Subject: three-jaw air gripper for our loading arms

Hello,

We build small loading arms and sell them from a catalogue to small turning shops. Customers keep asking for a three-jaw pneumatic gripper for round parts. We want our own: 500 a year, at a works cost of about €280.

It picks up turned parts of 61 to 66 mm diameter and up to 0.35 kg, hanging down and often oily. The arm lifts at up to 5 m/s² and finds the part within 0.4 mm. We want twice the grip needed at our lowest air pressure. Parts must be centred within 0.25 mm, and the jaws must bear along the part's side at every diameter, because an edge leaves a dent. They may reach at most 20 mm down the part. Air is 4 to 8 bar, and our valve panel holds the pressure if the supply fails. Jaw speed is 100 mm/s.

Keep it within 60 mm from mounting face to jaw tips, a 105 mm circle with the jaws open, and 350 g. Each jaw must stand 260 N sideways near its tip, 50 N along the axis, and an off-centre part that loads it alone. It works dry, among fine chips, for a million cycles between seal changes.

The arm has a 20 mm spigot 1.2 mm high, three M4 screws on a 42 mm circle and two 3 mm pins on a 52 mm circle. Some users bolt from the jaw side instead, with three M4 x 40 on 48 mm. Air fittings are M5. Users add their own gripping fingers, 10 mm wide, with two M4 screws 8 mm apart.

Two jaws must each trip an inductive switch, whose bracket takes two M3 screws 10 mm apart. Whatever trips it must survive a 200 N knock.

We are a milling and turning shop with no foundry and no money for dies. One fitter assembles with hand keys and a small press.

Regards

## Design

**What an oily 0.35 kg part asks of the jaws**

Lifting takes 0.35 × (9.81 + 5) = 5.2 N. With a factor of two and friction of 0.1 on oily steel, the three jaws together must press with 104 N, and they must do it at 4 bar. The diameters need 2.5 mm of travel per jaw, plus 0.4 mm for the arm's error. I give each jaw 4 mm. The worst load comes at 8 bar, when an off-centre part puts the whole piston force on one jaw.

**Jaws that stay parallel**

Pivoting jaws are the simplest layout. With a pivot 22 mm above the middle of the grip, 2.5 mm of travel tilts the jaw by 6.5 degrees. Over a 16 mm gripping face that is 1.8 mm out of parallel, so most diameters would meet an edge. Radial slides stay parallel, so each jaw is a plate on a slide in a T-slot. Its 17 mm wide tongue reaches 16 mm past the working face.

**One piston, three elbow levers**

A cylinder per jaw would not keep the part centred, so one central piston drives all three. Hook faces at 45 degrees could turn its stroke outward, but at friction 0.1 they pass only 0.9/1.1 = 82%, and they need matched slanting faces. Elbow levers lose 0.1 × (4 + 2.1)/8.26 = 7%, and bear on a turned groove in the rod and a straight window in each slide. That also suits the cost aim.

Both lever arms are 8.5 mm long, so 4 mm of piston gives 4 mm of jaw while the lever swings 27 degrees. Each lever turns on a 3 mm hardened pin.

With one jaw loaded alone, a lever end carries 362 N. Its 2 mm radius on a flat face 3.6 mm wide gives a contact pressure of 0.418 × √(362 × 210,000/(3.6 × 2)) = 1,360 MPa. Levers, slides and rod are therefore case-hardened 16MnCr5, with groove, windows and guiding faces ground. The rod is weakest at its 4.7 mm neck: 21 MPa of pull and 168 MPa of bending.

**The bore follows from the weakest air**

Closing air works on the ring between a 28 mm bore and a 12 mm rod, 503 mm². I allow 40 N for seal drag.

At 4 bar the piston gives 161 N. After the levers' and the slides' friction, 0.926/(1 + 2 × 0.1 × 13.7/18) = 80% reaches the jaws: 43 N each, 129 N together. That is 2.5 times the 52 N that just holds the part. A 25 mm bore would give 1.7 times and fail. At 6 bar each jaw gives 69 N, at 8 bar 96 N.

**Slides that take the side load**

The slide's flange is 21.94 × 6.94 mm in a 22 × 7 mm slot, with 18 mm guided when the jaw is open. The 260 N side load then acts 13.5 mm from the middle of the guide. It presses on the flank with 260/(18 × 6.3) + 6 × 260 × 13.5/(6.3 × 18²) = 13 MPa, which suits hardened steel on hard-anodised aluminium. It also twists the slide, with 260 × 19/(16.6 × 4.4 × 18) = 4 MPa on ceiling and lips. One jaw alone at 8 bar (3 × 96 = 288 N), together with 50 N along the axis, tilts the slide with 288 × 13.7 + 50 × 13.5 = 4,600 N mm. On ceiling and lips that is 6 × 4,600/(8.8 × 18²) = 10 MPa.

**A housing split across the axis**

Tongue, guide block and cylinder block stack to 16 + 17 + 19 = 52 mm. Both blocks are 6061, milled from round bar and hard anodised. A die-casting tool at an assumed €20,000 would add €40 to each of the first 500, and bore and slots would still need machining.

A turned carrier sits between the blocks. It closes the cylinder, guides the rod and holds the lever pins in three forks. A nest in the guide block surrounds the forks, so no pin can work out. At 8 bar the air parts the blocks with at most 0.8 × π/4 × (38² − 12²) = 817 N, or 272 N for each of three M3 screws.

The piston is turned from 6061. Its skirt drops over the carrier's hub, which saves height. A laser-cut aluminium cover closes the working face at the centre.

**Aluminium jaws with steel threads**

Users will keep undoing the M4 threads for their fingers, and turned parts will rub the tongues. Steel jaws would stand both, but at 29 g each they would bring the gripper to 401 g. The jaws are therefore milled from 7075 and hard anodised, at 10 g each, and steel wire inserts carry the M4 threads. The slide's end sits in a pocket in the jaw, where the 260 N side load presses with 6 × 260 × 19/(1 × 17.5²) = 97 MPa.

Threads right through the jaw would leave a part about 6 mm of contact, and their rims might mark it. So each 4 mm insert sits in a milled hole with a flat floor, 5.2 mm deep. Of the jaw's 7.5 mm, the seat for the user's finger takes 1 mm, and 1.3 mm stay closed behind the gripping face. The user's screws may enter by 5 mm at most, or they press on that floor; the instructions must say so.

**Tripping the switches**

Two jaws carry a tapered steel finger on one edge, 30 mm long, ending level with the bracket's screws. A dowel and one M3 screw hold it. A 200 N knock at the tip bends it with at most about 72 MPa.

The knock also turns the finger about its dowel. The screw's end of the joint would take 200 × 21.5/4.1 = 1,050 N, but clamped with about 3,000 N at friction 0.1 it holds only 300 N. So a lip on the finger bears on the jaw's outer face, both above and below the dowel. It takes up to 200 × 21.5/3.9 = 1,100 N and presses on the jaw with at most 2 × 1,100/(1.2 × 5.8) = 316 MPa. The dowel takes up to 200 + 200 × 21.5/4.3 = 1,200 N. It sits 4 mm deep in the jaw, where the pressure at the hole's edge is 4 × 1,200/(3 × 4) = 400 MPa. 7075 yields at about 500 MPa; 6061, at about 276, would give way.

A knock away from the jaw's edge pulls on the screw with about 200 × 27.4/1.8 = 3,000 N, of the 3,300 N that its countersunk head allows.

**Air and seals**

Two M5 ports sit above the jaw that has no finger, clear of the switches. Two M3 ports in the mounting face are plugged. At 100 mm/s the closing side takes 50 cm³/s through its narrowest section, a 2 × 0.6 mm notch, at 42 m/s. The opening side takes 62 cm³/s through a 1.5 mm drilling at 35 m/s.

Four standard O-rings seal it, and a PTFE tape guides the piston. Screws, dowels, thread inserts and plugs are catalogue parts too. There is no spring, since the valve panel holds the pressure, and there is no cable.

**Assembly and service**

Each jaw is screwed to its slide, gets its two thread inserts from a hand winder and is pushed into the guide block. Piston and rod go into the carrier, then each lever is laid in its fork and pinned. This drive drops into the nest with the lever ends in the slides' windows. The cylinder block follows on two dowels, then the housing screws, cover, fingers and plugs.

Taking off the cylinder block exposes the piston seal. The rod seal is harder to reach, because the drive has to come out and the rod has to be freed from its levers first.

**Against the brief**

- Diameter 61 to 66 mm: met at the drawn sizes. The tongues span 59.4 to 67.4 mm. Play leaves at least 67.1 mm open, against 66.8 mm needed with the arm's error, so 0.15 mm a side is left for machining errors. The tolerances from piston to tongue have to be added up against that before release.
- Grip: met at 4 bar, 2.5 times the need.
- Bearing along the part: met. The parallel slides tilt a tongue by only about 0.03 mm within their play, and a round part touches the tongue along its midline, which no thread breaks.
- Centring within 0.25 mm: to be tested. Lever play gives 0.12 mm and slide tilt about 0.03 mm, before machining errors.
- Reach down the part: met, 16 mm.
- Height: met, 52 mm.
- Circle with jaws open: met, 96 mm over the fingers.
- Mass 350 g: not shown yet, with little to spare and grease left out. I estimate 180 g for the housing and its fixed pieces, 21 for piston and rod, 7 for levers, 115 for jaws with slides and 23 for fingers: 346 g. The first gripper has to be weighed; if it is over, the slides must lose metal.
- Side load, axial load and one jaw alone: met by calculation. The rod's neck, at 189 MPa, peaks at about 340 MPa with a notch factor of 1.8, and its core yields at about 590. A lever pin takes 362 × √2 = 512 N, which bends it with about 250 MPa, little for hardened 100Cr6. Both are the places to watch in endurance tests.
- Knock of 200 N: met by calculation along the jaw's travel, where lip and dowel hold the finger. Away from the jaw's edge it isn't shown: the finger's screw takes 3,000 of 3,300 N, on an assumed line of contact and without bending. Both must be worked out, and if the screw falls short, it must be made larger or moved up, which means moving the dowel too.
- Jaw speed of 100 mm/s: to be tested.
- Mounting patterns, M5 fittings, user's fingers and switch brackets: met as given. The spigot's recess is 20 mm wide and 1.5 mm deep, with M4 threads on 42 mm and pin holes on 52 mm. M4 x 40 screws on 48 mm stand out by 8.3 mm. The finger's seat is 10 mm wide with threads 8 mm apart, and the brackets' M3 threads are 10 mm apart.
- Tripping the switches: to be tested with the user's switch. Each finger moves 4 mm.
- Fine chips and a million cycles: to be tested. Narrow gaps stay open round the slides, so coolant would get in.
- 500 a year without dies, hand keys and a small press: met, but grinding, hardening, coating and laser cutting go beyond milling and turning and may have to be bought in.
- Works cost of €280: not costed, so still open. Machining time and bought-in work have to be priced before release. Bar stock, standard seals and pins, and one pattern each for jaws, slides and levers serve the cost aim.

design.py (build123d, millimetres) builds the pieces and their assembly, and ends with product, the parts list, where each made piece names the folder of its shop programs. Its other words: bodies: what moves as one, the first standing still; joins: how the copies of a body hold; joints: a tree, each at 0 in the pose drawn; flexible: thin and springy; stops: copies that meet at the end of a range; loops: pins that close a linkage; cables: drawn only; order: each copy with the way it comes from, and how far; show: about six seconds of the product at work; stands: false if it is held, hung or bolted down; mounted: what a wall, door or bench holds; along: threaded on before the wire is fixed; yearly: how many are made in a year; spec: the ratings, loads, sizes and flows of such a product; drives: what moves each axis; tools: tool points with their payload.

FILE: design.py
"""Three-jaw pneumatic gripper one piston moves three radial slides through elbow levers."""
import math

from build123d import *


# Threads: pitch, tap drill and clearance hole
PITCH = {2: 0.4, 3: 0.5, 4: 0.7, 5: 0.8}
TAP_DRILL = {2: 1.6, 3: 2.5, 4: 3.3, 5: 4.2}
CLEARANCE = {2: 2.4, 3: 3.4, 4: 4.5}
EDGE = 0.3  # chamfer on outer edges and lead-ins
MOUTH = 0.2  # chamfer on small holes
LEAD = 0.5  # chamfer where pieces meet out of sight
RUN = 0.06  # play in hard anodised guides, of which the coat takes 0.025
FINE = 0.03  # play in ground or bored seats that have no hard coat
PASS = 0.4  # play of pieces that must not bear on their bore
END_PLAY = 0.05  # over the carrier, so that the blocks close on their own faces
DOWEL_D = 3  # DIN 6325 m6, hardened
TIGHT_D, FREE_D = DOWEL_D - 0.01, DOWEL_D + 0.03  # the hole that a dowel is pressed into, and the one that slips over it
DOWEL_ROOM = 0.3  # under a dowel's free end
REAM_STOCK, REAM_RUNOUT = 0.2, 0.6  # a reamed hole's pilot is so much narrower and deeper

# Housing: a hexagon of three jaw faces and three wide flats, split across its axis
JAW_ANGLES = (210, 330, 90)
FLAT_ANGLES = (270, 30, 150)
JAW_FACE_R = 29.5
FLAT_R = 28
CORNER_R = 2.5
FACE_Z = 16  # the working face, above the jaws' tips
GUIDE_H = 17
CYLINDER_H = 19
SPLIT_Z = FACE_Z + GUIDE_H
TOP_Z = SPLIT_Z + CYLINDER_H
SEAM = 0.2
SWITCH_THREAD, SWITCH_PITCH, SWITCH_DROP = 3, 10, 12
SWITCH_DEPTH = 5
SWITCH_ANGLES = JAW_ANGLES[:2]

# Screws and dowels across the split
TIE_THREAD, TIE_LENGTH, TIE_R = 3, 20, 23
TIE_BORE_D, TIE_BORE_DEPTH, TIE_DEPTH = 6, 5.5, 8
DOWEL_LENGTH, DOWEL_R, DOWEL_DEPTH = 8, 26, 4
DOWEL_ANGLES = JAW_ANGLES[:2]

# Mounting face: a centring recess 20 H7, two holes 3 H7 for ISO 2338 dowels, and 3 x M4 on PCD 42
CENTRING_D, CENTRING_DEPTH = 20, 1.5
MOUNT_THREAD, MOUNT_PCD, MOUNT_DEPTH = 4, 42, 8
# Or three ISO 4762 M4 x 40 hold it from the working face, through both blocks
BOLT_PCD, BOLT_TURN, BOLT_BORE_D, BOLT_BORE_DEPTH = 48, 19, 7.5, 4.3

# Lightening pockets on both sides of each housing screw
POCKET_WALL, POCKET_FROM_SCREW, POCKET_FROM_JAW, POCKET_FROM_AXIS, POCKET_R = 2, 4.5, 9.5, 20.5, 3.3
CYLINDER_POCKET_DEPTH, GUIDE_POCKET_DEPTH = 17, 5

# Jaw: one aluminium plate whose tongue is the gripping pad; the three tongues take round work from 60 to 67
STROKE = 4
JAW_GAP = 0.2
JAW_R = JAW_FACE_R + JAW_GAP
JAW_W, JAW_H, JAW_T = 27, 28, 7.5
TONGUE_W, SHOULDER_R, JAW_CORNER_R = 17, 3, 0.4
SHOULDER_Z = 10.8
GRIP_Z = FACE_Z / 2
TOOL_SEAT_W, TOOL_SEAT_H, TOOL_SEAT_DEPTH = 10, 16, 1  # seat for the user's gripping finger
TOOL_RELIEF_D = 4  # in the seat's two corners, so that a square finger goes home
TOOL_THREAD, TOOL_HOLES_Z = 4, (4, 12)
INSERT_D, INSERT_L, INSERT_SUNK = 4.9, 4, 0.3  # steel wire insert, which grips its hole by its own spring
INSERT_STEPS = ((INSERT_D - 0.01, 4.6), (4.2, 5.2))  # milled thread and flat floor, 1.3 short of the gripping face
JAW_THREAD, JAW_SCREW_LENGTH, JAW_SCREW_PITCH = 4, 8, 15
JAW_BORE_D, JAW_BORE_DEPTH = 7.5, 3.5
SLIDE_Z = 23
KEY_DEPTH, KEY_RELIEF_R, KEY_RELIEF_IN = 1.5, 1.6, 1.1  # pocket that locates the jaw on the slide's ground end

# Tapered fingers on the two near jaws
FINGER_Z, FINGER_L, FINGER_T = 10, 30, 6.5
FINGER_NECK, FINGER_NECK_R, FINGER_TIP = 6.5, 2, 2  # the taper starts above the lip
FINGER_LIP_T, FINGER_LIP_W, FINGER_LIP_H = 2.5, 1.7, 14  # bears on the jaw's outer face, clear of the jaw screws
FINGER_THREAD, FINGER_SCREW_LENGTH, FINGER_SCREW_Z = 3, 12, 13.4
FINGER_SINK_D = 7.3  # sinks the head a little, and runs out at the finger's edges
FINGER_THREAD_DEPTH = 6.8
PEG_LENGTH, PEG_Z, PEG_DEPTH = 8, 17.5, 4  # dowel that clocks the finger

# Elbow levers
PIVOT_R, PIVOT_Z = 13, 30
ARM, KNUCKLE_D, HUB_D, LEVER_T = 8.5, 4, 6, 4
ARM_ROOT_W, ARM_NECK_W, NECK_R = 5.2, 2.4, 1.6
LEVER_BORE, PIN_LENGTH = DOWEL_D + FINE, 10
TILT = math.degrees(math.asin(STROKE / 2 / ARM))
ARM_REACH = ARM * math.cos(math.radians(TILT))
KNUCKLE_GAP = KNUCKLE_D + 0.04  # windows and groove are ground; the quench adds only 0.004 to a finish-milled knuckle

# T-slots and slides
SLOT_W, SLOT_H, SLOT_NECK_W = 22, 7, 10
SLOT_BLEND_R, LIP_CHAMFER = 6, 0.5
LIP_H = SLIDE_Z - FACE_Z - SLOT_H / 2
CEILING_T = GUIDE_H - LIP_H - SLOT_H
SLIDE_W, SLIDE_H = SLOT_W - RUN, SLOT_H - RUN  # all four faces of the flange guide, over its whole length
SLIDE_INNER_R, SLIDE_NOSE = 6.5, 0.8
SLIDE_L = JAW_R + KEY_DEPTH - SLIDE_INNER_R
NECK_W, NECK_DROP, NECK_NOSE, NECK_SETBACK = 9.4, 5.7, 1.4, 2.2  # the neck only shuts the slot
NECK_CORNER_R, NECK_ROOT_R = 1, 0.5
CHANNEL_W, CHANNEL_L, CHANNEL_R, FLOOR_R = 10, 18, 3.3, 0.5
WINDOW_W, WINDOW_DROP, WINDOW_R = 7.4, 4, 1.6
WINDOW_X = PIVOT_R - STROKE / 2 - SLIDE_INNER_R
WELL_X, WELL_L, WELL_R = 13, 8.6, 2.5  # holds grease and lightens the slide
SLIDE_THREAD_DEPTH = 6.7
GUIDED_L = 18  # of a slide in its slot, with the jaw open

# O-ring glands, and the lead-ins that the rings pass, to ISO 3601-2
CORD, GLAND_W = 1.5, 1.9
FACE_GLAND_DEPTH, ROD_GLAND_DEPTH, PISTON_GLAND_DEPTH = 1.15, 1.25, 1.25  # squeeze 23, 17 and 17%
SEAL_STEP, SEAL_ANGLE = 0.5, 20
SEAL_LEAD = SEAL_STEP / math.tan(math.radians(SEAL_ANGLE))

# Lever carrier, which shuts the cylinder and is the rod's bearing
CARRIER_BORE, FLANGE_H, LUG_H = 38, 3.5, 6.4
CARRIER_D, CARRIER_RING = CARRIER_BORE - FINE, 34
REBATE_H = FACE_GLAND_DEPTH - END_PLAY  # its ring holds the carrier down on the guide block
ROD_BORE, GLAND_HUB_D, GLAND_HUB_H, ROD_GLAND_Z = 12, 18, 7.4, 4.5
LUG_W, LUG_R, LUG_BLEND_R, LUG_CORNER_R = 12, 16.5, 5, 1.5
PIN_DEPTH = (LUG_W + PIN_LENGTH) / 2
LEVER_SLOT_W, LEVER_SLOT_RISE = LEVER_T + 0.1, 0.15  # the slot's floor sets the lever's hub in line with its pin
KNUCKLE_ROOM_R, KNUCKLE_ROOM_RISE, KNUCKLE_ROOM_CORNER_R = 12, 1.2, 1.8
NEST_W, NEST_R, NEST_CORNER_R = LUG_W + 0.15, 18.5, 3.3

# Piston: a seal, a guide band above it, and a skirt that goes over the carrier's hub
BORE = 28  # fine bored, and polished to Ra 0.3 after its coat
PISTON_D, PISTON_LAND = BORE - PASS, 0.8
BAND_W, BAND_T, BAND_PLAY, BAND_CUT = 2.5, 1.5, 0.1, 1
BAND_GROOVE_D, BAND_GROOVE_W = BORE - BAND_PLAY - 2 * BAND_T, BAND_W + 0.2
BAND_GROOVE_Z = 2 * PISTON_LAND + GLAND_W
BOSS_D, BOSS_H = 22, 0.5
PISTON_H = BAND_GROOVE_Z + BAND_GROOVE_W + PISTON_LAND + BOSS_H
SKIRT_BORE, SKIRT_H, ROD_SEAT_DEPTH = GLAND_HUB_D + 1, 2.9, 1
PISTON_Z = SPLIT_Z + GLAND_HUB_H + STROKE - SKIRT_H
ROOF_Z = PISTON_Z + PISTON_H
PISTON_THREAD, PISTON_SCREW_LENGTH, PISTON_SCREW_SUNK = 4, 10, 0.2

# Piston rod: a ground journal, the levers' groove, and a collar that passes clear through bore and seal
GROOVE_Z = PIVOT_Z + STROKE / 2
ROD_D, ROD_NECK_D, ROD_ROOT_R = ROD_BORE - RUN, 4.7, 0.5
COLLAR_D, COLLAR_DROP = ROD_D - 2 * SEAL_STEP, 4
ROD_KEY, ROD_KEY_H = 7, 2  # a socket holds the hexagon while the piston screw is tightened
ROD_L = PISTON_Z + SKIRT_H + ROD_SEAT_DEPTH - GROOVE_Z
JOINT_GLAND_D, ROD_THREAD_DEPTH = PISTON_THREAD + 2 * GLAND_W, 7.8  # a ring round the screw seals; the metal round it bears

# Air: two M5 side ports in the far jaw face and two plugged M3 ports in the mounting face
PORT_THREAD, PORT_DEPTH, PORT_X, PORT_DROP = 5, 4.8, 6, 6.5
PASSAGE_D = 1.5
OPEN_SLOPE, OPEN_OFFSET, OPEN_L = 15, 1.2, 19  # opening air goes aslant from its port's mouth to the roof, above the guide band
DUCT_D, DUCT_R, NOTCH_W, NOTCH_DEPTH = 1.8, 16, 2, 0.6  # closing air goes down beside the bore and in under its lead-in
PLUG_THREAD, PLUG_LENGTH, PLUG_DEPTH, PLUG_Y = 3, 3, 3.8, 19.5
PRESSURE, TOP_PRESSURE = 0.6, 0.8  # N/mm2

# Centre cover
COVER_T, COVER_RECESS, COVER_CORNER_R, COVER_PLAY = 1.5, 1, 3.5, 0.4
COVER_THREAD, COVER_SCREW_LENGTH, COVER_SCREW_R, COVER_THREAD_DEPTH = 2, 6, 16, 5.5

# Standard screws: head diameter, head height, key, socket depth
CAP = {3: (5.5, 3, 2.5, 1.65), 4: (7, 4, 3, 2.2)}  # ISO 4762
SUNK = {2: (4.48, 1.24, 1.3, 0.9), 3: (6.72, 1.86, 2, 1.3), 4: (8.96, 2.48, 2.5, 1.5)}  # ISO 10642

ON = (Align.CENTER, Align.CENTER, Align.MIN)
UNDER = (Align.CENTER, Align.CENTER, Align.MAX)


def polar(r, angle, across=0):
    """The point r out along a direction and so far to the left of it."""
    c, s = math.cos(math.radians(angle)), math.sin(math.radians(angle))
    return (r * c - across * s, r * s + across * c)


TIE_POINTS = [polar(TIE_R, a) for a in FLAT_ANGLES]
DOWEL_POINTS = [polar(DOWEL_R, a) for a in DOWEL_ANGLES]
MOUNT_POINTS = [polar(MOUNT_PCD / 2, a) for a in JAW_ANGLES]
BOLT_POINTS = [polar(BOLT_PCD / 2, a + BOLT_TURN) for a in FLAT_ANGLES]
COVER_POINTS = [polar(COVER_SCREW_R, a) for a in FLAT_ANGLES]
SWITCH_POINTS = [((*polar(JAW_FACE_R, a, side * SWITCH_PITCH / 2), CYLINDER_H - SWITCH_DROP), (*polar(1, a), 0)) for a in SWITCH_ANGLES for side in (1, -1)]
PORT_Z, SHOULDER_DEPTH, BORE_DEPTH = CYLINDER_H - PORT_DROP, FLANGE_H + END_PLAY, ROOF_Z - SPLIT_Z
PORTS = [(-PORT_X, JAW_FACE_R, PORT_Z), (PORT_X, JAW_FACE_R, PORT_Z)]
PLUG_POINTS = [(x, PLUG_Y) for x, _, _ in PORTS]
DUCT_ANGLE = math.degrees(math.acos(PORT_X / DUCT_R))
DUCT_POINT, DUCT_DEPTH = polar(DUCT_R, DUCT_ANGLE), PORT_Z + DUCT_D / 2 - SHOULDER_DEPTH
# For opening and for closing: where the passage's drill enters its port, the way back out, and its depth
PASSAGES = [((-PORT_X, JAW_FACE_R, PORT_Z - OPEN_OFFSET), (0, *polar(1, -OPEN_SLOPE)), OPEN_L),
            (PORTS[1], (0, 1, 0), JAW_FACE_R - DUCT_POINT[1])]


def pilot_depth(thread, depth):
    """How deep the tap drill goes for a blind thread."""
    return depth + 2 * PITCH[thread]


def reamer_pilot(d):
    """The drill that goes before a reamer."""
    return round(d - REAM_STOCK, 1)


def riser_depth(passage):
    """How deep a base port goes to cross its passage."""
    (_, y, z), (_, out_y, out_z), _ = passage
    return round(CYLINDER_H - z + (y - PLUG_Y) * out_z / out_y + PASSAGE_D, 1)


def hole(*steps, mouth=0, point=True):
    """Cutter for a hole that runs down from z = 0: (diameter, depth) steps, a chamfered mouth and a drill's point."""
    outline, top = [(0, 0), (steps[0][0] / 2 + mouth, 0)], mouth
    for d, depth in steps:
        outline += [(d / 2, -top), (d / 2, -depth)]
        top = depth
    outline.append((0, -top - point * steps[-1][0] / 2 / math.tan(math.radians(70))))
    with BuildPart(mode=Mode.PRIVATE) as cutter:
        with BuildSketch(Plane.XZ):
            Polygon(*dict.fromkeys(outline), align=None)
        revolve(axis=Axis.Z)
    return cutter.part


def tapped(thread, depth):
    """Cutter for a blind thread."""
    return hole((thread, depth), (TAP_DRILL[thread], pilot_depth(thread, depth)), mouth=MOUTH)


def reamed(d, depth):
    """Cutter for a blind dowel hole."""
    return hole((d, depth), (reamer_pilot(d), depth + REAM_RUNOUT), mouth=MOUTH)


def sink(cutter, places, out=(0, 0, 1)):
    """Takes a cutter out of the piece at each place on a face that looks along out."""
    with Locations(*[Plane(origin=place, z_dir=out) for place in places]):
        add(cutter, mode=Mode.SUBTRACT)


def at_height(points, z):
    return [(x, y, z) for x, y in points]


def end_edges(part, axis, which):
    """The outline of a piece's first (0) or last (-1) face along an axis."""
    return part.faces().sort_by(axis)[which].outer_wire().edges()


def mouth_edges(face):
    """The rim of the largest opening in a face."""
    return max(face.inner_wires(), key=lambda wire: wire.length).edges()


def nearest(sketch, *points):
    """A sketch's corners at these points."""
    return [sketch.vertices().sort_by_distance((*p, 0))[0] for p in points]


def housing_outline():
    with BuildSketch(mode=Mode.PRIVATE) as outline:
        RegularPolygon(FLAT_R, 3, major_radius=False, rotation=JAW_ANGLES[0])
        RegularPolygon(JAW_FACE_R, 3, major_radius=False, rotation=FLAT_ANGLES[0], mode=Mode.INTERSECT)
        fillet(outline.vertices(), CORNER_R)
    return outline.sketch


def pocket_outline(angle, side):
    """A rounded triangle between a wide flat, its screw, the next jaw and the carrier's seat."""
    outer, from_jaw, inner = FLAT_R - POCKET_WALL - POCKET_R, POCKET_FROM_JAW + POCKET_R, POCKET_FROM_AXIS + POCKET_R
    centres = [(outer, POCKET_FROM_SCREW + POCKET_R), (outer, outer * math.sqrt(3) - 2 * from_jaw), polar(inner, 60 - math.degrees(math.asin(from_jaw / inner)))]
    with BuildSketch(mode=Mode.PRIVATE) as pocket:
        Polygon(*[polar(r, angle, side * across) for r, across in centres[::side]], align=None)
        offset(amount=POCKET_R)
    return pocket.sketch


def pocket_outlines():
    with BuildSketch(mode=Mode.PRIVATE) as pockets:
        add([pocket_outline(a, side) for a in FLAT_ANGLES for side in (1, -1)])
    return pockets.sketch


def star_outline(reach, width, blend, corner=0):
    """Three arms toward the jaws."""
    points = []
    for a in sorted(JAW_ANGLES):
        points += [polar(reach, a, -width / 2), polar(reach, a, width / 2), polar(width / math.sqrt(3), a + 60)]
    with BuildSketch(mode=Mode.PRIVATE) as star:
        Polygon(*points, align=None)
        if blend:
            fillet(star.vertices().sort_by_distance((0, 0, 0))[:3], blend)
        if corner:
            fillet(star.vertices().sort_by_distance((0, 0, 0))[-6:], corner)
    return star.sketch


def nest_outline():
    return star_outline(NEST_R, NEST_W, LUG_BLEND_R, NEST_CORNER_R)


def cover_outline(play=0):
    with BuildSketch(mode=Mode.PRIVATE) as outline:
        RegularPolygon(COVER_SCREW_R / 2 + COVER_CORNER_R + play, 3, major_radius=False, rotation=FLAT_ANGLES[0])
        fillet(outline.vertices(), COVER_CORNER_R + play)
    return outline.sketch


def notch_outline():
    with BuildSketch(mode=Mode.PRIVATE) as outline:
        with Locations(Location(polar(BORE / 2, DUCT_ANGLE), DUCT_ANGLE)):
            SlotCenterToCenter(2 * DUCT_R - BORE, NOTCH_W)
    return outline.sketch


def slot_mouth(grow=0):
    """A T-slot's guiding faces, across the slot and up from the working face."""
    with BuildSketch(mode=Mode.PRIVATE) as outline:
        with Locations((0, LIP_H + SLOT_H / 2)):
            Rectangle(SLOT_W + 2 * grow, SLOT_H + 2 * grow)
    return outline.sketch


def make_cylinder_block():
    """The mounting-side block; z = 0 is the split."""
    with BuildPart() as block:
        extrude(housing_outline(), CYLINDER_H)
        chamfer(end_edges(block, Axis.Z, -1), EDGE)
        chamfer(end_edges(block, Axis.Z, 0), SEAM)
        # The carrier's seat, and the cylinder with the piston seal's lead-in
        down, seat, bore = (0, 0, -1), CARRIER_BORE / 2, BORE / 2
        with BuildSketch(Plane.XZ):
            Polygon((0, 0), (seat + LEAD, 0), (seat, LEAD), (seat, SHOULDER_DEPTH), (bore + SEAL_STEP, SHOULDER_DEPTH),
                    (bore, SHOULDER_DEPTH + SEAL_LEAD), (bore, BORE_DEPTH), (0, BORE_DEPTH), align=None)
        revolve(axis=Axis.Z, mode=Mode.SUBTRACT)
        extrude(pocket_outlines(), CYLINDER_POCKET_DEPTH, dir=(0, 0, 1), mode=Mode.SUBTRACT)
        sink(reamed(TIGHT_D, DOWEL_DEPTH), at_height(DOWEL_POINTS, 0), down)
        # Mounting face
        sink(hole((TIE_BORE_D, TIE_BORE_DEPTH), (CLEARANCE[TIE_THREAD], CYLINDER_H), mouth=MOUTH), at_height(TIE_POINTS, CYLINDER_H))
        sink(hole((CENTRING_D, CENTRING_DEPTH), mouth=EDGE, point=False), [(0, 0, CYLINDER_H)])
        sink(hole((CLEARANCE[MOUNT_THREAD], CYLINDER_H - CYLINDER_POCKET_DEPTH), mouth=MOUTH), at_height(BOLT_POINTS, CYLINDER_H))
        sink(tapped(MOUNT_THREAD, MOUNT_DEPTH), at_height(MOUNT_POINTS, CYLINDER_H))
        sink(reamed(DOWEL_D, DOWEL_DEPTH), at_height(DOWEL_POINTS, CYLINDER_H))
        # Threads for the switch brackets
        for place, out in SWITCH_POINTS:
            sink(tapped(SWITCH_THREAD, SWITCH_DEPTH), [place], out)
        # Side ports with their passages to both ends of the bore, and the base ports
        sink(tapped(PORT_THREAD, PORT_DEPTH), PORTS, (0, 1, 0))
        for passage, plug in zip(PASSAGES, at_height(PLUG_POINTS, CYLINDER_H)):
            mouth, out, length = passage
            sink(hole((PASSAGE_D, length)), [mouth], out)
            sink(hole((PLUG_THREAD, PLUG_DEPTH), (TAP_DRILL[PLUG_THREAD], riser_depth(passage)), mouth=MOUTH), [plug])
        sink(hole((DUCT_D, DUCT_DEPTH)), [(*DUCT_POINT, SHOULDER_DEPTH)], down)
        extrude(Pos(0, 0, SHOULDER_DEPTH) * notch_outline(), NOTCH_DEPTH, dir=(0, 0, 1), mode=Mode.SUBTRACT)
    return block.part


def make_guide_block():
    """The jaw-side block; z = 0 is the working face."""
    with BuildPart() as block:
        extrude(housing_outline(), GUIDE_H)
        chamfer(end_edges(block, Axis.Z, -1), SEAM)
        chamfer(end_edges(block, Axis.Z, 0), EDGE)
        # Three T-slots that meet at the centre, their lead-ins, and the cover's recess
        extrude(star_outline(JAW_FACE_R + 1, SLOT_NECK_W, SLOT_BLEND_R), LIP_H, dir=(0, 0, 1), mode=Mode.SUBTRACT)
        loft([Pos(0, 0, LIP_H - LIP_CHAMFER + grow) * star_outline(JAW_FACE_R + 1, SLOT_NECK_W + 2 * grow, SLOT_BLEND_R - grow)
              for grow in (0, LIP_CHAMFER)], ruled=True, mode=Mode.SUBTRACT)
        extrude(Pos(0, 0, LIP_H) * star_outline(JAW_FACE_R + 1, SLOT_W, 0), SLOT_H, dir=(0, 0, 1), mode=Mode.SUBTRACT)
        for a in JAW_ANGLES:
            loft([Plane.YZ.rotated((0, 0, a)).offset(JAW_FACE_R - EDGE + grow) * slot_mouth(grow) for grow in (0, EDGE)], ruled=True, mode=Mode.SUBTRACT)
        extrude(cover_outline(COVER_PLAY), COVER_RECESS, dir=(0, 0, 1), mode=Mode.SUBTRACT)
        sink(tapped(COVER_THREAD, COVER_THREAD_DEPTH), at_height(COVER_POINTS, COVER_RECESS), (0, 0, -1))
        # Nest that clocks the carrier and shuts its pins in, pockets, threads and dowel holes
        extrude(Pos(0, 0, GUIDE_H) * nest_outline(), CEILING_T, dir=(0, 0, -1), mode=Mode.SUBTRACT)
        for z, size in ((GUIDE_H, LEAD), (GUIDE_H - CEILING_T, MOUTH)):
            chamfer(mouth_edges(block.faces().filter_by(Plane.XY).filter_by_position(Axis.Z, z - 0.01, z + 0.01)[0]), size)
        extrude(Pos(0, 0, GUIDE_H) * pocket_outlines(), GUIDE_POCKET_DEPTH, dir=(0, 0, -1), mode=Mode.SUBTRACT)
        sink(tapped(TIE_THREAD, TIE_DEPTH), at_height(TIE_POINTS, GUIDE_H))
        sink(reamed(FREE_D, DOWEL_DEPTH + DOWEL_ROOM), at_height(DOWEL_POINTS, GUIDE_H))
        # Counterbores for the bolts that hold the gripper from this side
        sink(hole((BOLT_BORE_D, BOLT_BORE_DEPTH), (CLEARANCE[MOUNT_THREAD], GUIDE_H), mouth=MOUTH), at_height(BOLT_POINTS, 0), (0, 0, -1))
    return block.part


def jaw_outline():
    """Across the jaw and up it."""
    half = [(TONGUE_W / 2, 0), (TONGUE_W / 2, SHOULDER_Z), (JAW_W / 2, SHOULDER_Z), (JAW_W / 2, JAW_H)]
    with BuildSketch(mode=Mode.PRIVATE) as outline:
        Polygon(*half, *[(-x, y) for x, y in reversed(half)], align=None)
        for (x, y), radius in zip(half, (JAW_CORNER_R, SHOULDER_R, JAW_CORNER_R, JAW_CORNER_R)):
            fillet(nearest(outline, (x, y), (-x, y)), radius)
    return outline.sketch


def tool_seat_outline():
    """Runs out through the tongue's end."""
    side, radius = TOOL_SEAT_W / 2, TOOL_RELIEF_D / 2
    with BuildSketch(mode=Mode.PRIVATE) as outline:
        Rectangle(TOOL_SEAT_W, 2 * TOOL_SEAT_H)
        with Locations((0, TOOL_SEAT_H - radius)):
            SlotCenterToCenter(TOOL_SEAT_W, TOOL_RELIEF_D)
        fillet(nearest(outline, *[(x, TOOL_SEAT_H - TOOL_RELIEF_D) for x in (side, -side)]), JAW_CORNER_R)
    return outline.sketch


def key_pocket_outline():
    """Takes the slide's end; its corners are relieved."""
    width, height = SLIDE_W + RUN, SLIDE_H + RUN
    with BuildSketch(mode=Mode.PRIVATE) as outline:
        with Locations((0, SLIDE_Z)):
            Rectangle(width, height)
            with GridLocations(width - 2 * KEY_RELIEF_IN, height - 2 * KEY_RELIEF_IN, 2, 2):
                Circle(KEY_RELIEF_R)
    return outline.sketch


def make_jaw():
    """x points outward from the inner face, z up from the tip."""
    with BuildPart() as jaw:
        extrude(Plane.YZ * jaw_outline(), JAW_T, dir=(1, 0, 0))
        # Seat and threads for the user's gripping finger
        extrude(Plane.YZ.offset(JAW_T) * tool_seat_outline(), TOOL_SEAT_DEPTH, dir=(-1, 0, 0), mode=Mode.SUBTRACT)
        chamfer(end_edges(jaw, Axis.X, 0) + end_edges(jaw, Axis.X, -1), EDGE)
        thread = hole(*INSERT_STEPS, mouth=MOUTH, point=False)
        sink(thread, [(JAW_T - TOOL_SEAT_DEPTH, 0, z) for z in TOOL_HOLES_Z], (1, 0, 0))
        # Pocket for the slide's end
        extrude(Plane.YZ * key_pocket_outline(), KEY_DEPTH, dir=(1, 0, 0), mode=Mode.SUBTRACT)
        chamfer(mouth_edges(jaw.faces().sort_by(Axis.X)[0]), MOUTH)
        # Counterbores of the two jaw screws
        screws = [(JAW_T, side * JAW_SCREW_PITCH / 2, SLIDE_Z) for side in (1, -1)]
        sink(hole((JAW_BORE_D, JAW_BORE_DEPTH), (CLEARANCE[JAW_THREAD], JAW_T), mouth=MOUTH), screws, (1, 0, 0))
        # Either edge takes a finger
        for side in (1, -1):
            sink(tapped(FINGER_THREAD, FINGER_THREAD_DEPTH), [(JAW_T / 2, side * JAW_W / 2, FINGER_SCREW_Z)], (0, side, 0))
            sink(reamed(TIGHT_D, PEG_DEPTH), [(JAW_T / 2, side * JAW_W / 2, PEG_Z)], (0, side, 0))
    return jaw.part


def finger_outline():
    with BuildSketch(mode=Mode.PRIVATE) as outline:
        outer, neck = JAW_T + FINGER_LIP_T, (FINGER_NECK, FINGER_LIP_H)
        corners = [(0, 0), (outer, 0), (outer, FINGER_LIP_H), (FINGER_TIP, FINGER_L), (0, FINGER_L)]
        Polygon(*corners[:3], neck, *corners[3:], align=None)
        fillet(nearest(outline, neck), FINGER_NECK_R)
        fillet(nearest(outline, *corners), EDGE)
    return outline.sketch


def make_finger_left():
    """x points outward, y away from the jaw's edge, z up from the wide end."""
    with BuildPart() as finger:
        extrude(Plane.XZ * finger_outline(), FINGER_T, dir=(0, 1, 0))
        chamfer(end_edges(finger, Axis.Y, 0) + end_edges(finger, Axis.Y, -1), MOUTH)
        # Lip over the jaw's outer face
        with Locations((JAW_T + RUN, -FINGER_LIP_W, LEAD)):
            Box(FINGER_LIP_T - RUN, FINGER_LIP_W + FINGER_T / 2, FINGER_LIP_H - 2 * LEAD, align=(Align.MIN, Align.MIN, Align.MIN))
        chamfer(end_edges(finger, Axis.Y, 0), MOUTH)
        shank = CLEARANCE[FINGER_THREAD]
        sink(hole((shank, FINGER_T), mouth=(FINGER_SINK_D - shank) / 2), [(JAW_T / 2, FINGER_T, FINGER_SCREW_Z - FINGER_Z)], (0, 1, 0))
        sink(reamed(FREE_D, PEG_DEPTH + DOWEL_ROOM), [(JAW_T / 2, 0, PEG_Z - FINGER_Z)], (0, -1, 0))
    return finger.part


def make_finger_right():
    with BuildPart() as finger:
        add(mirror(make_finger_left(), Plane.XZ, mode=Mode.PRIVATE))
    return finger.part


def slide_outline(stock=0):
    """With stock on the flanks and the outer end, if they are still to be ground."""
    with BuildSketch(mode=Mode.PRIVATE) as outline:
        Rectangle(SLIDE_L + stock, SLIDE_W + 2 * stock, align=(Align.MIN, Align.CENTER))
        chamfer(outline.vertices().group_by(Axis.X)[0], SLIDE_NOSE + stock)
        chamfer(outline.vertices().group_by(Axis.X)[-1], EDGE + 2 * stock)
    return outline.sketch


def rounded_outline(x, length, width, radius):
    with BuildSketch(mode=Mode.PRIVATE) as outline:
        with Locations((x, 0)):
            RectangleRounded(length, width, radius)
    return outline.sketch


def neck_outline():
    return rounded_outline((SLIDE_L - NECK_SETBACK + NECK_NOSE) / 2, SLIDE_L - NECK_SETBACK - NECK_NOSE, NECK_W, NECK_CORNER_R)


def channel_outline():
    """Clears the lever's arm, and runs out through the inner end."""
    return rounded_outline(0, 2 * CHANNEL_L, CHANNEL_W, CHANNEL_R)


def window_outline(stock=0):
    return rounded_outline(WINDOW_X, KNUCKLE_GAP - 2 * stock, WINDOW_W, WINDOW_R)


def well_outline():
    return rounded_outline(WELL_X, WELL_L, WINDOW_W, WELL_R)


def make_slide():
    """x points outward from the inner end; z = 0 is the middle of the flange"""
    with BuildPart() as slide:
        extrude(slide_outline(), SLIDE_H / 2, both=True)
        chamfer(end_edges(slide, Axis.Z, 0) + end_edges(slide, Axis.Z, -1), EDGE)
        extrude(neck_outline(), NECK_DROP, dir=(0, 0, -1))
        fillet(slide.edges(Select.NEW), NECK_ROOT_R)
        for outline, floor in ((channel_outline(), 0), (window_outline(), -WINDOW_DROP), (well_outline(), -WINDOW_DROP)):
            with BuildPart(mode=Mode.SUBTRACT) as pocket:
                extrude(Pos(0, 0, floor) * outline, SLIDE_H - floor, dir=(0, 0, 1))
                fillet(end_edges(pocket, Axis.Z, 0), FLOOR_R)
        # Lead-in for the lever's knuckle
        floor = slide.faces().filter_by(Plane.XY).filter_by_position(Axis.Z, -0.01, 0.01)[0]
        chamfer(floor.inner_wires().sort_by(Axis.X)[0].edges(), LEAD)
        sink(tapped(JAW_THREAD, SLIDE_THREAD_DEPTH), [(SLIDE_L, side * JAW_SCREW_PITCH / 2, 0) for side in (1, -1)], (1, 0, 0))
    return slide.part


def lever_outline():
    arm = [(0, -ARM_ROOT_W / 2), (0, ARM_ROOT_W / 2), (-ARM, ARM_NECK_W / 2), (-ARM, -ARM_NECK_W / 2)]
    with BuildSketch(mode=Mode.PRIVATE) as outline:
        with Locations(Rot(0, 0, 45)):
            Circle(HUB_D / 2)
        for turn in (0, 90):
            Polygon(*arm, rotation=turn, align=None)
            with Locations(Location(polar(-ARM, turn), turn)):
                Circle(KNUCKLE_D / 2)
        seam = Vector(polar(HUB_D / 2, 45))
        fillet([v for v in outline.vertices() if (Vector(v) - seam).length > 0.01], NECK_R)
    return outline.sketch


def make_elbow_lever():
    """The pivot is the z axis; the arms point to -x and -y"""
    with BuildPart() as lever:
        extrude(lever_outline(), LEVER_T / 2, both=True)
        chamfer(end_edges(lever, Axis.Z, 0) + end_edges(lever, Axis.Z, -1), MOUTH)
        for side in (1, -1):
            sink(hole((LEVER_BORE, LEVER_T), mouth=EDGE), [(0, 0, side * LEVER_T / 2)], (0, 0, side))
    return lever.part


def lug_outline():
    return star_outline(LUG_R, LUG_W, LUG_BLEND_R, LUG_CORNER_R)


def lever_slots():
    return star_outline(CARRIER_BORE / 2 + 5, LEVER_SLOT_W, 0)


def knuckle_room():
    return star_outline(KNUCKLE_ROOM_R, LEVER_SLOT_W, 0, KNUCKLE_ROOM_CORNER_R)


def make_lever_carrier():
    """z = 0 is the flange's underside, at the split"""
    bore, gland, hub = ROD_BORE / 2, ROD_D / 2 + ROD_GLAND_DEPTH, GLAND_HUB_D / 2
    rim, spigot, rebate = CARRIER_D / 2, CARRIER_RING / 2, FLANGE_H - REBATE_H
    with BuildPart() as carrier:
        # Flange with the rebate of its face seal, and the hub with the rod seal's groove
        with BuildSketch(Plane.XZ) as section:
            Polygon((bore, 0), (rim, 0), (rim, rebate), (spigot, rebate), (spigot, FLANGE_H), (hub, FLANGE_H), (hub, GLAND_HUB_H), (bore, GLAND_HUB_H),
                    (bore, ROD_GLAND_Z + GLAND_W), (gland, ROD_GLAND_Z + GLAND_W), (gland, ROD_GLAND_Z), (bore, ROD_GLAND_Z), align=None)
            chamfer(nearest(section, (rim, rebate), (spigot, FLANGE_H), (hub, GLAND_HUB_H), (bore, GLAND_HUB_H)), MOUTH)
        revolve(axis=Axis.Z)
        # Three forks round the rod's bearing, with lead-ins for the nest and the levers
        with BuildSketch() as forks:
            add(lug_outline())
            Circle(bore, mode=Mode.SUBTRACT)
        extrude(forks.sketch, LUG_H, dir=(0, 0, -1))
        for outline, rise in ((lever_slots(), LEVER_SLOT_RISE), (knuckle_room(), KNUCKLE_ROOM_RISE)):
            extrude(Pos(0, 0, rise) * outline, LUG_H + rise, dir=(0, 0, -1), mode=Mode.SUBTRACT)
        chamfer(carrier.edges().group_by(Axis.Z)[0], EDGE)
        # Each pin stops on the step of its hole, which goes on for a punch
        for a in JAW_ANGLES:
            sink(hole((TIGHT_D, PIN_DEPTH), (reamer_pilot(TIGHT_D), LUG_W), mouth=MOUTH), [(*polar(PIVOT_R, a, LUG_W / 2), PIVOT_Z - SPLIT_Z)], (*polar(1, a + 90), 0))
    return carrier.part


def key_outline():
    with BuildSketch(mode=Mode.PRIVATE) as outline:
        RegularPolygon(ROD_KEY / 2, 6, major_radius=False)
    return outline.sketch


def make_piston_rod():
    """z = 0 is the middle of the groove"""
    journal, collar, neck, gap = ROD_D / 2, COLLAR_D / 2, ROD_NECK_D / 2, KNUCKLE_GAP / 2
    with BuildPart() as rod:
        with BuildSketch(Plane.XZ) as section:
            Polygon((0, -COLLAR_DROP), (collar, -COLLAR_DROP), (collar, -gap), (neck, -gap), (neck, gap), (collar, gap),
                    (journal, gap + SEAL_LEAD), (journal, ROD_L), (0, ROD_L), align=None)
            chamfer(nearest(section, (collar, -COLLAR_DROP), (journal, ROD_L)), EDGE)
            fillet(nearest(section, (neck, -gap), (neck, gap)), ROD_ROOT_R)
        revolve(axis=Axis.Z)
        extrude(Pos(0, 0, -COLLAR_DROP) * key_outline(), ROD_KEY_H, dir=(0, 0, -1))
        sink(hole((JOINT_GLAND_D, FACE_GLAND_DEPTH), point=False), [(0, 0, ROD_L)])
        sink(tapped(PISTON_THREAD, ROD_THREAD_DEPTH - FACE_GLAND_DEPTH), [(0, 0, ROD_L - FACE_GLAND_DEPTH)])
    return rod.part


def make_piston():
    """z = 0 is the skirt's end; the boss and the skirt's floor are the stops of the stroke"""
    shank = CLEARANCE[PISTON_THREAD]
    with BuildPart() as piston:
        Cylinder(PISTON_D / 2, PISTON_H - BOSS_H, align=ON)
        chamfer(piston.edges().filter_by(GeomType.CIRCLE), MOUTH)
        Cylinder(BOSS_D / 2, PISTON_H, align=ON)
        # Grooves of the seal and the guide band
        for z, d, width in ((PISTON_LAND, BORE - 2 * PISTON_GLAND_DEPTH, GLAND_W), (BAND_GROOVE_Z, BAND_GROOVE_D, BAND_GROOVE_W)):
            with BuildSketch(Plane.XY.offset(z)):
                Circle(BORE / 2)
                Circle(d / 2, mode=Mode.SUBTRACT)
            extrude(amount=width, mode=Mode.SUBTRACT)
        # The skirt's hollow, the rod's seat and the screw's countersink
        sink(hole((SKIRT_BORE, SKIRT_H), mouth=EDGE, point=False), [(0, 0, 0)], (0, 0, -1))
        sink(hole((ROD_D + FINE, ROD_SEAT_DEPTH), mouth=MOUTH, point=False), [(0, 0, SKIRT_H)], (0, 0, -1))
        sink(hole((shank, PISTON_H), mouth=(SUNK[PISTON_THREAD][0] - shank) / 2 + PISTON_SCREW_SUNK), [(0, 0, PISTON_H)])
    return piston.part


def make_centre_cover():
    """z = 0 is the outer face"""
    shank = CLEARANCE[COVER_THREAD]
    with BuildPart() as cover:
        extrude(cover_outline(), COVER_T, dir=(0, 0, 1))
        sink(hole((shank, COVER_T), mouth=(SUNK[COVER_THREAD][0] - shank) / 2), at_height(COVER_POINTS, 0), (0, 0, -1))
    return cover.part


def key_socket(screw, key, top, depth):
    """A hexagon socket with a chamfered mouth and a conical floor."""
    with BuildSketch(mode=Mode.PRIVATE) as hexagon:
        RegularPolygon(key / 2, 6, major_radius=False)
    extrude(Pos(0, 0, top) * hexagon.sketch, depth, dir=(0, 0, -1), mode=Mode.SUBTRACT)
    chamfer(mouth_edges(screw.faces().sort_by(Axis.Z)[-1]), key / 12)
    sink(hole((0.95 * key, depth)), [(0, 0, top)])


def make_cap_screw(d, length):
    head, height, key, depth = CAP[d]
    with BuildPart() as screw:
        Cylinder(d / 2, length, align=UNDER)
        Cylinder(head / 2, height, align=ON)
        chamfer(end_edges(screw, Axis.Z, 0), d / 10)
        fillet(end_edges(screw, Axis.Z, -1), d / 8)
        key_socket(screw, key, height, depth)
    return screw.part


def make_sunk_screw(d, length):
    head, height, key, depth = SUNK[d]
    with BuildPart() as screw:
        Cylinder(d / 2, length, align=UNDER)
        Cone(d / 2, head / 2, height, align=UNDER)
        chamfer(end_edges(screw, Axis.Z, 0), d / 10)
        fillet(end_edges(screw, Axis.Z, -1), d / 30)
        key_socket(screw, key, 0, depth)
    return screw.part


def make_port_plug():
    with BuildPart() as plug:
        Cylinder(PLUG_THREAD / 2, PLUG_LENGTH, align=UNDER)
        chamfer(end_edges(plug, Axis.Z, 0), EDGE)
        key_socket(plug, PLUG_THREAD / 2, 0, 1.2)
    return plug.part


def make_dowel(length):
    with BuildPart() as dowel:
        Cylinder(DOWEL_D / 2, length, align=ON)
        chamfer(dowel.edges().filter_by(GeomType.CIRCLE), EDGE)
    return dowel.part


def make_thread_insert():
    """z = 0 is the outer end"""
    with BuildPart() as insert:
        Cylinder(INSERT_D / 2, INSERT_L, align=UNDER)
        Cylinder(TOOL_THREAD / 2, INSERT_L, align=UNDER, mode=Mode.SUBTRACT)
    return insert.part


def make_o_ring(bore):
    with BuildPart() as ring:
        Torus((bore + CORD) / 2, CORD / 2)
    return ring.part


def make_guide_band():
    """Tape laid round the piston's groove, with its ends cut aslant"""
    with BuildPart() as band:
        Cylinder(BAND_GROOVE_D / 2 + BAND_T, BAND_W)
        Hole(BAND_GROOVE_D / 2)
        with Locations((0, -BORE / 2, 0)):
            Box(BAND_CUT, BORE / 2, 3 * BAND_W, rotation=(0, 45, 0), mode=Mode.SUBTRACT)
    return band.part


def station(angle, r=0, across=0, z=0):
    """A place in a jaw's own directions: outward, to its left, and up."""
    return Rot(0, 0, angle) * Pos(r, across, z)

LEFT, RIGHT = JAW_ANGLES[:2]
FINGERED = ((LEFT, 1), (RIGHT, -1))
FINGER_HEAD_T = JAW_W / 2 + FINGER_T - (FINGER_SINK_D - SUNK[FINGER_THREAD][0]) / 2
COVER_Z = FACE_Z + COVER_RECESS - COVER_T
PISTON_RING = BORE - 2 * CORD

if __name__ == "__main__":
    jaw, slide, lever = make_jaw(), make_slide(), make_elbow_lever()
    jaw_screw = make_cap_screw(JAW_THREAD, JAW_SCREW_LENGTH)
    housing_screw = make_cap_screw(TIE_THREAD, TIE_LENGTH)
    finger_screw = make_sunk_screw(FINGER_THREAD, FINGER_SCREW_LENGTH)
    cover_screw = make_sunk_screw(COVER_THREAD, COVER_SCREW_LENGTH)
    pivot_pin, housing_dowel, finger_dowel = make_dowel(PIN_LENGTH), make_dowel(DOWEL_LENGTH), make_dowel(PEG_LENGTH)
    plug, insert = make_port_plug(), make_thread_insert()
    assembly = Compound(children=[
        Pos(0, 0, SPLIT_Z) * make_cylinder_block(),  # Cylinder block-1
        Pos(0, 0, FACE_Z) * make_guide_block(),  # Guide block-1
        Pos(0, 0, SPLIT_Z) * make_lever_carrier(),  # Lever carrier-1
        Pos(0, 0, PISTON_Z) * make_piston(),  # Piston-1
        Pos(0, 0, GROOVE_Z) * make_piston_rod(),  # Piston rod-1
        Pos(0, 0, COVER_Z) * make_centre_cover(),  # Centre cover-1
        *[station(a, PIVOT_R, z=PIVOT_Z) * Rot(90, 0, 0) * Rot(0, 0, -TILT) * lever for a in JAW_ANGLES],  # Elbow lever
        *[station(a, SLIDE_INNER_R, z=SLIDE_Z) * slide for a in JAW_ANGLES],  # Slide
        *[station(a, JAW_R) * jaw for a in JAW_ANGLES],  # Jaw
        station(LEFT, JAW_R, JAW_W / 2, FINGER_Z) * make_finger_left(),  # Finger left-1
        station(RIGHT, JAW_R, -JAW_W / 2, FINGER_Z) * make_finger_right(),  # Finger right-1
        *[station(a, JAW_R + JAW_T - JAW_BORE_DEPTH, side * JAW_SCREW_PITCH / 2, SLIDE_Z) * Rot(0, 90, 0) * jaw_screw for a in JAW_ANGLES for side in (1, -1)],  # Jaw screw
        *[station(a, JAW_R + JAW_T / 2, side * FINGER_HEAD_T, FINGER_SCREW_Z) * Rot(-90 * side, 0, 0) * finger_screw for a, side in FINGERED],  # Finger screw
        *[station(a, JAW_R + JAW_T / 2, side * (JAW_W / 2 - PEG_DEPTH), PEG_Z) * Rot(-90 * side, 0, 0) * finger_dowel for a, side in FINGERED],  # Finger dowel
        *[station(a, JAW_R + JAW_T - TOOL_SEAT_DEPTH - INSERT_SUNK, z=z) * Rot(0, 90, 0) * insert for a in JAW_ANGLES for z in TOOL_HOLES_Z],  # Thread insert
        *[station(a, PIVOT_R, PIN_LENGTH / 2, PIVOT_Z) * Rot(90, 0, 0) * pivot_pin for a in JAW_ANGLES],  # Pivot pin
        *[Pos(x, y, TOP_Z - TIE_BORE_DEPTH) * housing_screw for x, y in TIE_POINTS],  # Housing screw
        *[Pos(x, y, SPLIT_Z + DOWEL_DEPTH - DOWEL_LENGTH) * housing_dowel for x, y in DOWEL_POINTS],  # Housing dowel
        *[Pos(x, y, COVER_Z) * Rot(180, 0, 0) * cover_screw for x, y in COVER_POINTS],  # Cover screw
        Pos(0, 0, ROOF_Z - PISTON_SCREW_SUNK) * make_sunk_screw(PISTON_THREAD, PISTON_SCREW_LENGTH),  # Piston screw-1
        Pos(0, 0, GROOVE_Z + ROD_L - FACE_GLAND_DEPTH / 2) * make_o_ring(PISTON_THREAD),  # Screw seal-1
        Pos(0, 0, PISTON_Z + BAND_GROOVE_Z + BAND_GROOVE_W / 2) * make_guide_band(),  # Guide band-1
        Pos(0, 0, PISTON_Z + PISTON_LAND + GLAND_W / 2) * make_o_ring(PISTON_RING),  # Piston seal-1
        Pos(0, 0, SPLIT_Z + ROD_GLAND_Z + GLAND_W / 2) * make_o_ring(ROD_BORE),  # Rod seal-1
        Pos(0, 0, SPLIT_Z + SHOULDER_DEPTH - FACE_GLAND_DEPTH / 2) * make_o_ring(CARRIER_RING),  # Carrier seal-1
        *[Pos(x, y, TOP_Z) * plug for x, y in PLUG_POINTS],  # Port plug
    ])


def point(r, angle, z):
    return [*polar(r, angle), z]


def copies(name, *numbers):
    return [f"{name}-{n}" for n in numbers]


def dowel(length):
    return {"bought": f"DIN 6325 dowel pin {DOWEL_D} x {length}, m6, hardened and ground", "material": "bearing steel 100Cr6", "finish": "steel"}


SEAL_DRAG, FRICTION = 40, 0.1  # N at the piston's and the rod's seal together; greased hard faces
CLOSING_AREA = math.pi / 4 * (BORE ** 2 - ROD_BORE ** 2)
LEVER_LOSS = FRICTION * (KNUCKLE_D + DOWEL_D / math.sqrt(2)) / ARM_REACH
GUIDE_LOSS = 2 * FRICTION * (PIVOT_Z - ARM_REACH - GRIP_Z) / GUIDED_L


def piston_force(pressure):
    """N when closing."""
    return int(pressure * CLOSING_AREA - SEAL_DRAG)


def jaw_force(pressure):
    """N at the middle of each tongue; the levers are 1:1."""
    return int(piston_force(pressure) / 3 * (1 - LEVER_LOSS) / (1 + GUIDE_LOSS))


JAW_SIDE_LOAD, JAW_AXIAL_LOAD, KNOCK = 260, 50, 200  # N; the side load is 5 N m about the slide
UP, DOWN = [0, 0, 1], [0, 0, -1]
STATIONS = list(enumerate(JAW_ANGLES, 1))
FINGERS = {1: "Finger left-1", 2: "Finger right-1"}
BLACK, NICKEL, OXIDE, ZINC = "#1c1e21 anodised aluminium", "nickel", "blackened steel", "zinc steel"

product = {
    "name": "Three-jaw pneumatic gripper",
    "yearly": 500,
    "pieces": {
        "Cylinder block": {"folder": "cylinder_block", "material": "aluminium 6061-T6", "finish": BLACK},
        "Guide block": {"folder": "guide_block", "material": "aluminium 6061-T6", "finish": BLACK},
        "Lever carrier": {"folder": "lever_carrier", "material": "aluminium 6061-T6", "finish": "grey anodised aluminium"},
        "Piston": {"folder": "piston", "material": "aluminium 6061-T6", "finish": "aluminium"},
        "Piston rod": {"folder": "piston_rod", "material": "case-hardening steel 16MnCr5", "finish": OXIDE},
        "Centre cover": {"folder": "centre_cover", "material": "aluminium 5052-H32", "finish": "aluminium"},
        "Elbow lever": {"folder": "elbow_lever", "material": "case-hardening steel 16MnCr5", "finish": OXIDE},
        "Slide": {"folder": "slide", "material": "case-hardening steel 16MnCr5", "finish": OXIDE},
        "Jaw": {"folder": "jaw", "material": "aluminium 7075-T6", "finish": "grey anodised aluminium"},
        "Finger left": {"folder": "finger_left", "material": "alloy steel 42CrMo4", "finish": NICKEL},
        "Finger right": {"folder": "finger_right", "material": "alloy steel 42CrMo4", "finish": NICKEL},
        # Screws are of class 10.9
        "Jaw screw": {"bought": f"ISO4762 M{JAW_THREAD}x{JAW_SCREW_LENGTH}", "finish": ZINC},
        "Finger screw": {"bought": f"ISO10642 M{FINGER_THREAD}x{FINGER_SCREW_LENGTH}", "finish": ZINC},
        "Finger dowel": dowel(PEG_LENGTH),
        "Thread insert": {"bought": f"Tangless wire thread insert for M{TOOL_THREAD}, {INSERT_L} long", "material": "stainless steel", "finish": "steel"},
        "Pivot pin": dowel(PIN_LENGTH),
        "Housing screw": {"bought": f"ISO4762 M{TIE_THREAD}x{TIE_LENGTH}"},
        "Housing dowel": dowel(DOWEL_LENGTH),
        "Cover screw": {"bought": f"ISO10642 M{COVER_THREAD}x{COVER_SCREW_LENGTH}"},
        "Piston screw": {"bought": f"ISO10642 M{PISTON_THREAD}x{PISTON_SCREW_LENGTH}"},
        "Screw seal": {"bought": f"ORING {PISTON_THREAD}x{CORD}", "material": "rubber NBR"},
        "Guide band": {"bought": f"PTFE guide tape {BAND_W} x {BAND_T}, scarf cut for bore {BORE}", "material": "PTFE", "finish": "brown plastic", "flexible": True},
        "Piston seal": {"bought": f"ORING {PISTON_RING:g}x{CORD}", "material": "rubber NBR"},
        "Rod seal": {"bought": f"ORING {ROD_BORE}x{CORD}", "material": "rubber NBR"},
        "Carrier seal": {"bought": f"ORING {CARRIER_RING}x{CORD}", "material": "rubber NBR"},
        "Port plug": {"bought": f"ISO4026 M{PLUG_THREAD}x{PLUG_LENGTH}"},
    },
    "bodies": {
        "housing": ["Cylinder block-1"],
        "piston": ["Piston-1", "Piston rod-1", "Piston seal-1", "Guide band-1", "Screw seal-1", "Piston screw-1"],
        **{f"lever {n}": [f"Elbow lever-{n}"] for n, _ in STATIONS},
        **{f"jaw {n}": [f"Jaw-{n}", f"Slide-{n}", *copies("Jaw screw", 2 * n - 1, 2 * n), *copies("Thread insert", 2 * n - 1, 2 * n),
                        *([FINGERS[n], f"Finger screw-{n}", f"Finger dowel-{n}"] if n in FINGERS else [])] for n, _ in STATIONS},
    },
    "joins": [
        *[[f"Pivot pin-{n}", "Lever carrier-1", "press"] for n, _ in STATIONS],
        *[[f"Housing dowel-{n}", "Cylinder block-1", "press"] for n in (1, 2)],
        *[[f"Finger dowel-{n}", f"Jaw-{n}", "press"] for n in FINGERS],
        *[[piece, f"Jaw-{n}", "press"] for n, _ in STATIONS for piece in copies("Thread insert", 2 * n - 1, 2 * n)],
        *[[plug, "Cylinder block-1", "glue"] for plug in copies("Port plug", 1, 2)],
        ["Piston screw-1", "Piston rod-1", "glue"],
        *[[screw, f"Slide-{n}", "glue"] for n, _ in STATIONS for screw in copies("Jaw screw", 2 * n - 1, 2 * n)],
        *[[f"Finger screw-{n}", f"Jaw-{n}", "glue"] for n in FINGERS],
        *[[screw, "Guide block-1", "glue"] for name in ("Housing screw", "Cover screw") for screw in copies(name, 1, 2, 3)],
    ],
    # Piston and rod are also free to spin, and the play at knuckles and pins takes 0.12 off the jaws' stroke
    "joints": [
        {"name": "piston", "type": "slide", "on": "housing", "moves": "piston", "at": [0, 0, PISTON_Z], "axis": DOWN, "range": [0, STROKE]},
        *[{"name": f"lever {n}", "type": "hinge", "on": "housing", "moves": f"lever {n}", "at": point(PIVOT_R, a, PIVOT_Z),
           "axis": point(1, a - 90, 0), "range": [0, 2 * TILT]} for n, a in STATIONS],
        *[{"name": f"jaw {n}", "type": "slide", "on": "housing", "moves": f"jaw {n}", "at": point(JAW_R - SLIDE_L / 2, a, SLIDE_Z),
           "axis": point(1, a, 0), "range": [0, STROKE]} for n, a in STATIONS],
    ],
    # The pins in slots are the levers' knuckles in the rod's groove and in the slides' windows
    "loops": [
        *[{"between": ["piston", f"lever {n}"], "type": "slot", "at": point(PIVOT_R - ARM_REACH, a, GROOVE_Z),
           "axis": point(1, a - 90, 0), "along": point(1, a, 0)} for n, a in STATIONS],
        *[{"between": [f"jaw {n}", f"lever {n}"], "type": "slot", "at": point(PIVOT_R - STROKE / 2, a, PIVOT_Z - ARM_REACH),
           "axis": point(1, a - 90, 0), "along": UP} for n, a in STATIONS],
    ],
    "stops": [
        {"joint": "piston", "at": 0, "between": ["Piston-1", "Cylinder block-1"]},
        {"joint": "piston", "at": STROKE, "between": ["Piston-1", "Lever carrier-1"]},
    ],
    "drives": [{"joint": "piston", "by": ["Cylinder block-1", "Piston-1"], "rated": piston_force(PRESSURE),
                "peak": piston_force(TOP_PRESSURE), "speed": 100, "brake": False}],
    # The three tongues share the payload, whose centre lies on the axis
    "tools": [{"on": "Jaw-1", "at": point(JAW_R, LEFT, GRIP_Z), "payload_kg": 0.35}],
    # Supply: filtered air, 4 to 8 bar, from the machine's 5/2 valve; hoses and their M5 fittings belong to the machine.
    # The port at -x feeds the room above the piston and opens; the one at +x feeds the room below it and closes.
    # The machine's stop circuit acts on that valve, and its check valve keeps the grip if the air fails.
    # The gripper itself has no spring, brake or electric part.
    "cables": [],
    # Seals, bores, pins, knuckles and slides are greased as they go in, and each slide's well is filled
    "order": [
        {"put": ["Guide block-1"]},
        # Each slide goes in until its jaw meets the housing, which sets its window under the lever
        *[step for n, a in STATIONS for step in (
            {"group": f"jaw {n}", "steps": [
                {"put": [f"Slide-{n}"]},
                {"put": [f"Jaw-{n}"], "from": point(1, a, 0), "travel": 10},
                {"put": copies("Jaw screw", 2 * n - 1, 2 * n), "from": point(1, a, 0), "travel": 15},
                {"put": copies("Thread insert", 2 * n - 1, 2 * n), "from": point(1, a, 0), "travel": 10},
            ]},
            {"put": [f"@jaw {n}"], "from": point(1, a, 0), "travel": 28})],
        {"group": "drive", "steps": [
            {"put": ["Lever carrier-1"]},
            {"put": ["Rod seal-1", "Carrier seal-1"], "from": UP, "travel": 8},
            {"group": "piston", "steps": [
                {"put": ["Piston rod-1"]},
                *[{"put": [piece], "from": UP, "travel": 12} for piece in ("Screw seal-1", "Piston-1", "Piston screw-1", "Guide band-1")],
                {"put": ["Piston seal-1"], "from": DOWN, "travel": 20},
            ]},
            {"put": ["@piston"], "from": UP, "travel": 18},
            # Each lever is laid on its fork's floor, pushed in against the rod's neck, and pinned before the next
            *[step for n, a in STATIONS for step in (
                {"put": [f"Elbow lever-{n}"], "path": [point(3.2, a, 0), [0, 0, -12]]},
                {"put": [f"Pivot pin-{n}"], "from": point(1, a + 90, 0), "travel": 20})],
        ]},
        # The drive hangs by its piston, which draws the levers to their closed end
        {"put": ["@drive"], "from": UP, "travel": 18},
        {"group": "cylinder", "steps": [
            {"put": ["Cylinder block-1"]},
            {"put": copies("Housing dowel", 1, 2), "from": DOWN, "travel": 10},
        ]},
        {"put": ["@cylinder"], "from": UP, "travel": 22},
        {"put": copies("Housing screw", 1, 2, 3), "from": UP, "travel": 30},
        {"put": ["Centre cover-1"], "from": DOWN, "travel": 5},
        {"put": copies("Cover screw", 1, 2, 3), "from": DOWN, "travel": 10},
        *[{"put": [piece], "from": point(side, a + 90, 0), "travel": 15}
          for n, (a, side) in enumerate(FINGERED, 1) for piece in (f"Finger dowel-{n}", FINGERS[n], f"Finger screw-{n}")],
        {"put": copies("Port plug", 1, 2), "from": UP, "travel": 6},
    ],
    "show": [
        {"move": {"piston": STROKE}, "seconds": 1.2}, {"move": {"piston": 0}, "seconds": 1.2},
        {"move": {"piston": STROKE}, "seconds": 1.2}, {"move": {"piston": 0}, "seconds": 1.2},
        {"move": {"piston": STROKE}, "seconds": 0.6}, {"move": {"piston": 0}, "seconds": 0.6},
    ],
    "stands": False,
    "mounted": ["Cylinder block-1"],
    "spec": {
        "grams": 350,
        "size": [None, None, TOP_Z],
        "mates": [["Cylinder block-1", f"PCD {MOUNT_PCD}"], ["Cylinder block-1", f"PCD {BOLT_PCD}"], ["Cylinder block-1", f"M{PORT_THREAD}"],
                  ["Thread insert-1", f"M{TOOL_THREAD}"]],
        "work": [{"drive": "piston", "by": "fluid", "out": "jaw 1", "travel": STROKE, "newtons": jaw_force(PRESSURE), "rated": piston_force(PRESSURE) // 3}],
        "loads": [
            {"in": "Cylinder block-1", "bar": 10 * TOP_PRESSURE},
            *[{"on": f"Jaw-{n}", "newtons": jaw_force(TOP_PRESSURE), "way": point(1, a, 0), "at": point(JAW_R, a, GRIP_Z)} for n, a in STATIONS],
            # One jaw alone meets work that is clamped off centre
            {"on": "Jaw-2", "newtons": 3 * jaw_force(TOP_PRESSURE), "way": point(1, RIGHT, 0), "at": point(JAW_R, RIGHT, GRIP_Z)},
            {"on": "Jaw-1", "newtons": JAW_SIDE_LOAD, "way": point(1, LEFT + 90, 0), "at": point(JAW_R, LEFT, TOOL_HOLES_Z[0])},
            {"on": "Jaw-1", "newtons": JAW_AXIAL_LOAD, "way": DOWN, "at": point(JAW_R, LEFT, GRIP_Z)},
            {"on": FINGERS[1], "newtons": KNOCK, "way": point(-1, LEFT, 0),
             "at": [*polar(JAW_R + FINGER_TIP, LEFT, (JAW_W + FINGER_T) / 2), FINGER_Z + FINGER_L - 1]},
        ],
        # From each port to its side of the piston; the bore is what the rated speed needs
        "flows": [{"of": "air", "bar": 10 * PRESSURE, "in": [x, JAW_FACE_R - 1, TOP_Z - PORT_DROP], "out": [0, -BORE / 2 + 1.5, z], "bore": 0.8}
                  for x, z in ((-PORT_X, ROOF_Z - BOSS_H / 2), (PORT_X, PISTON_Z - STROKE / 2))],
    },
}
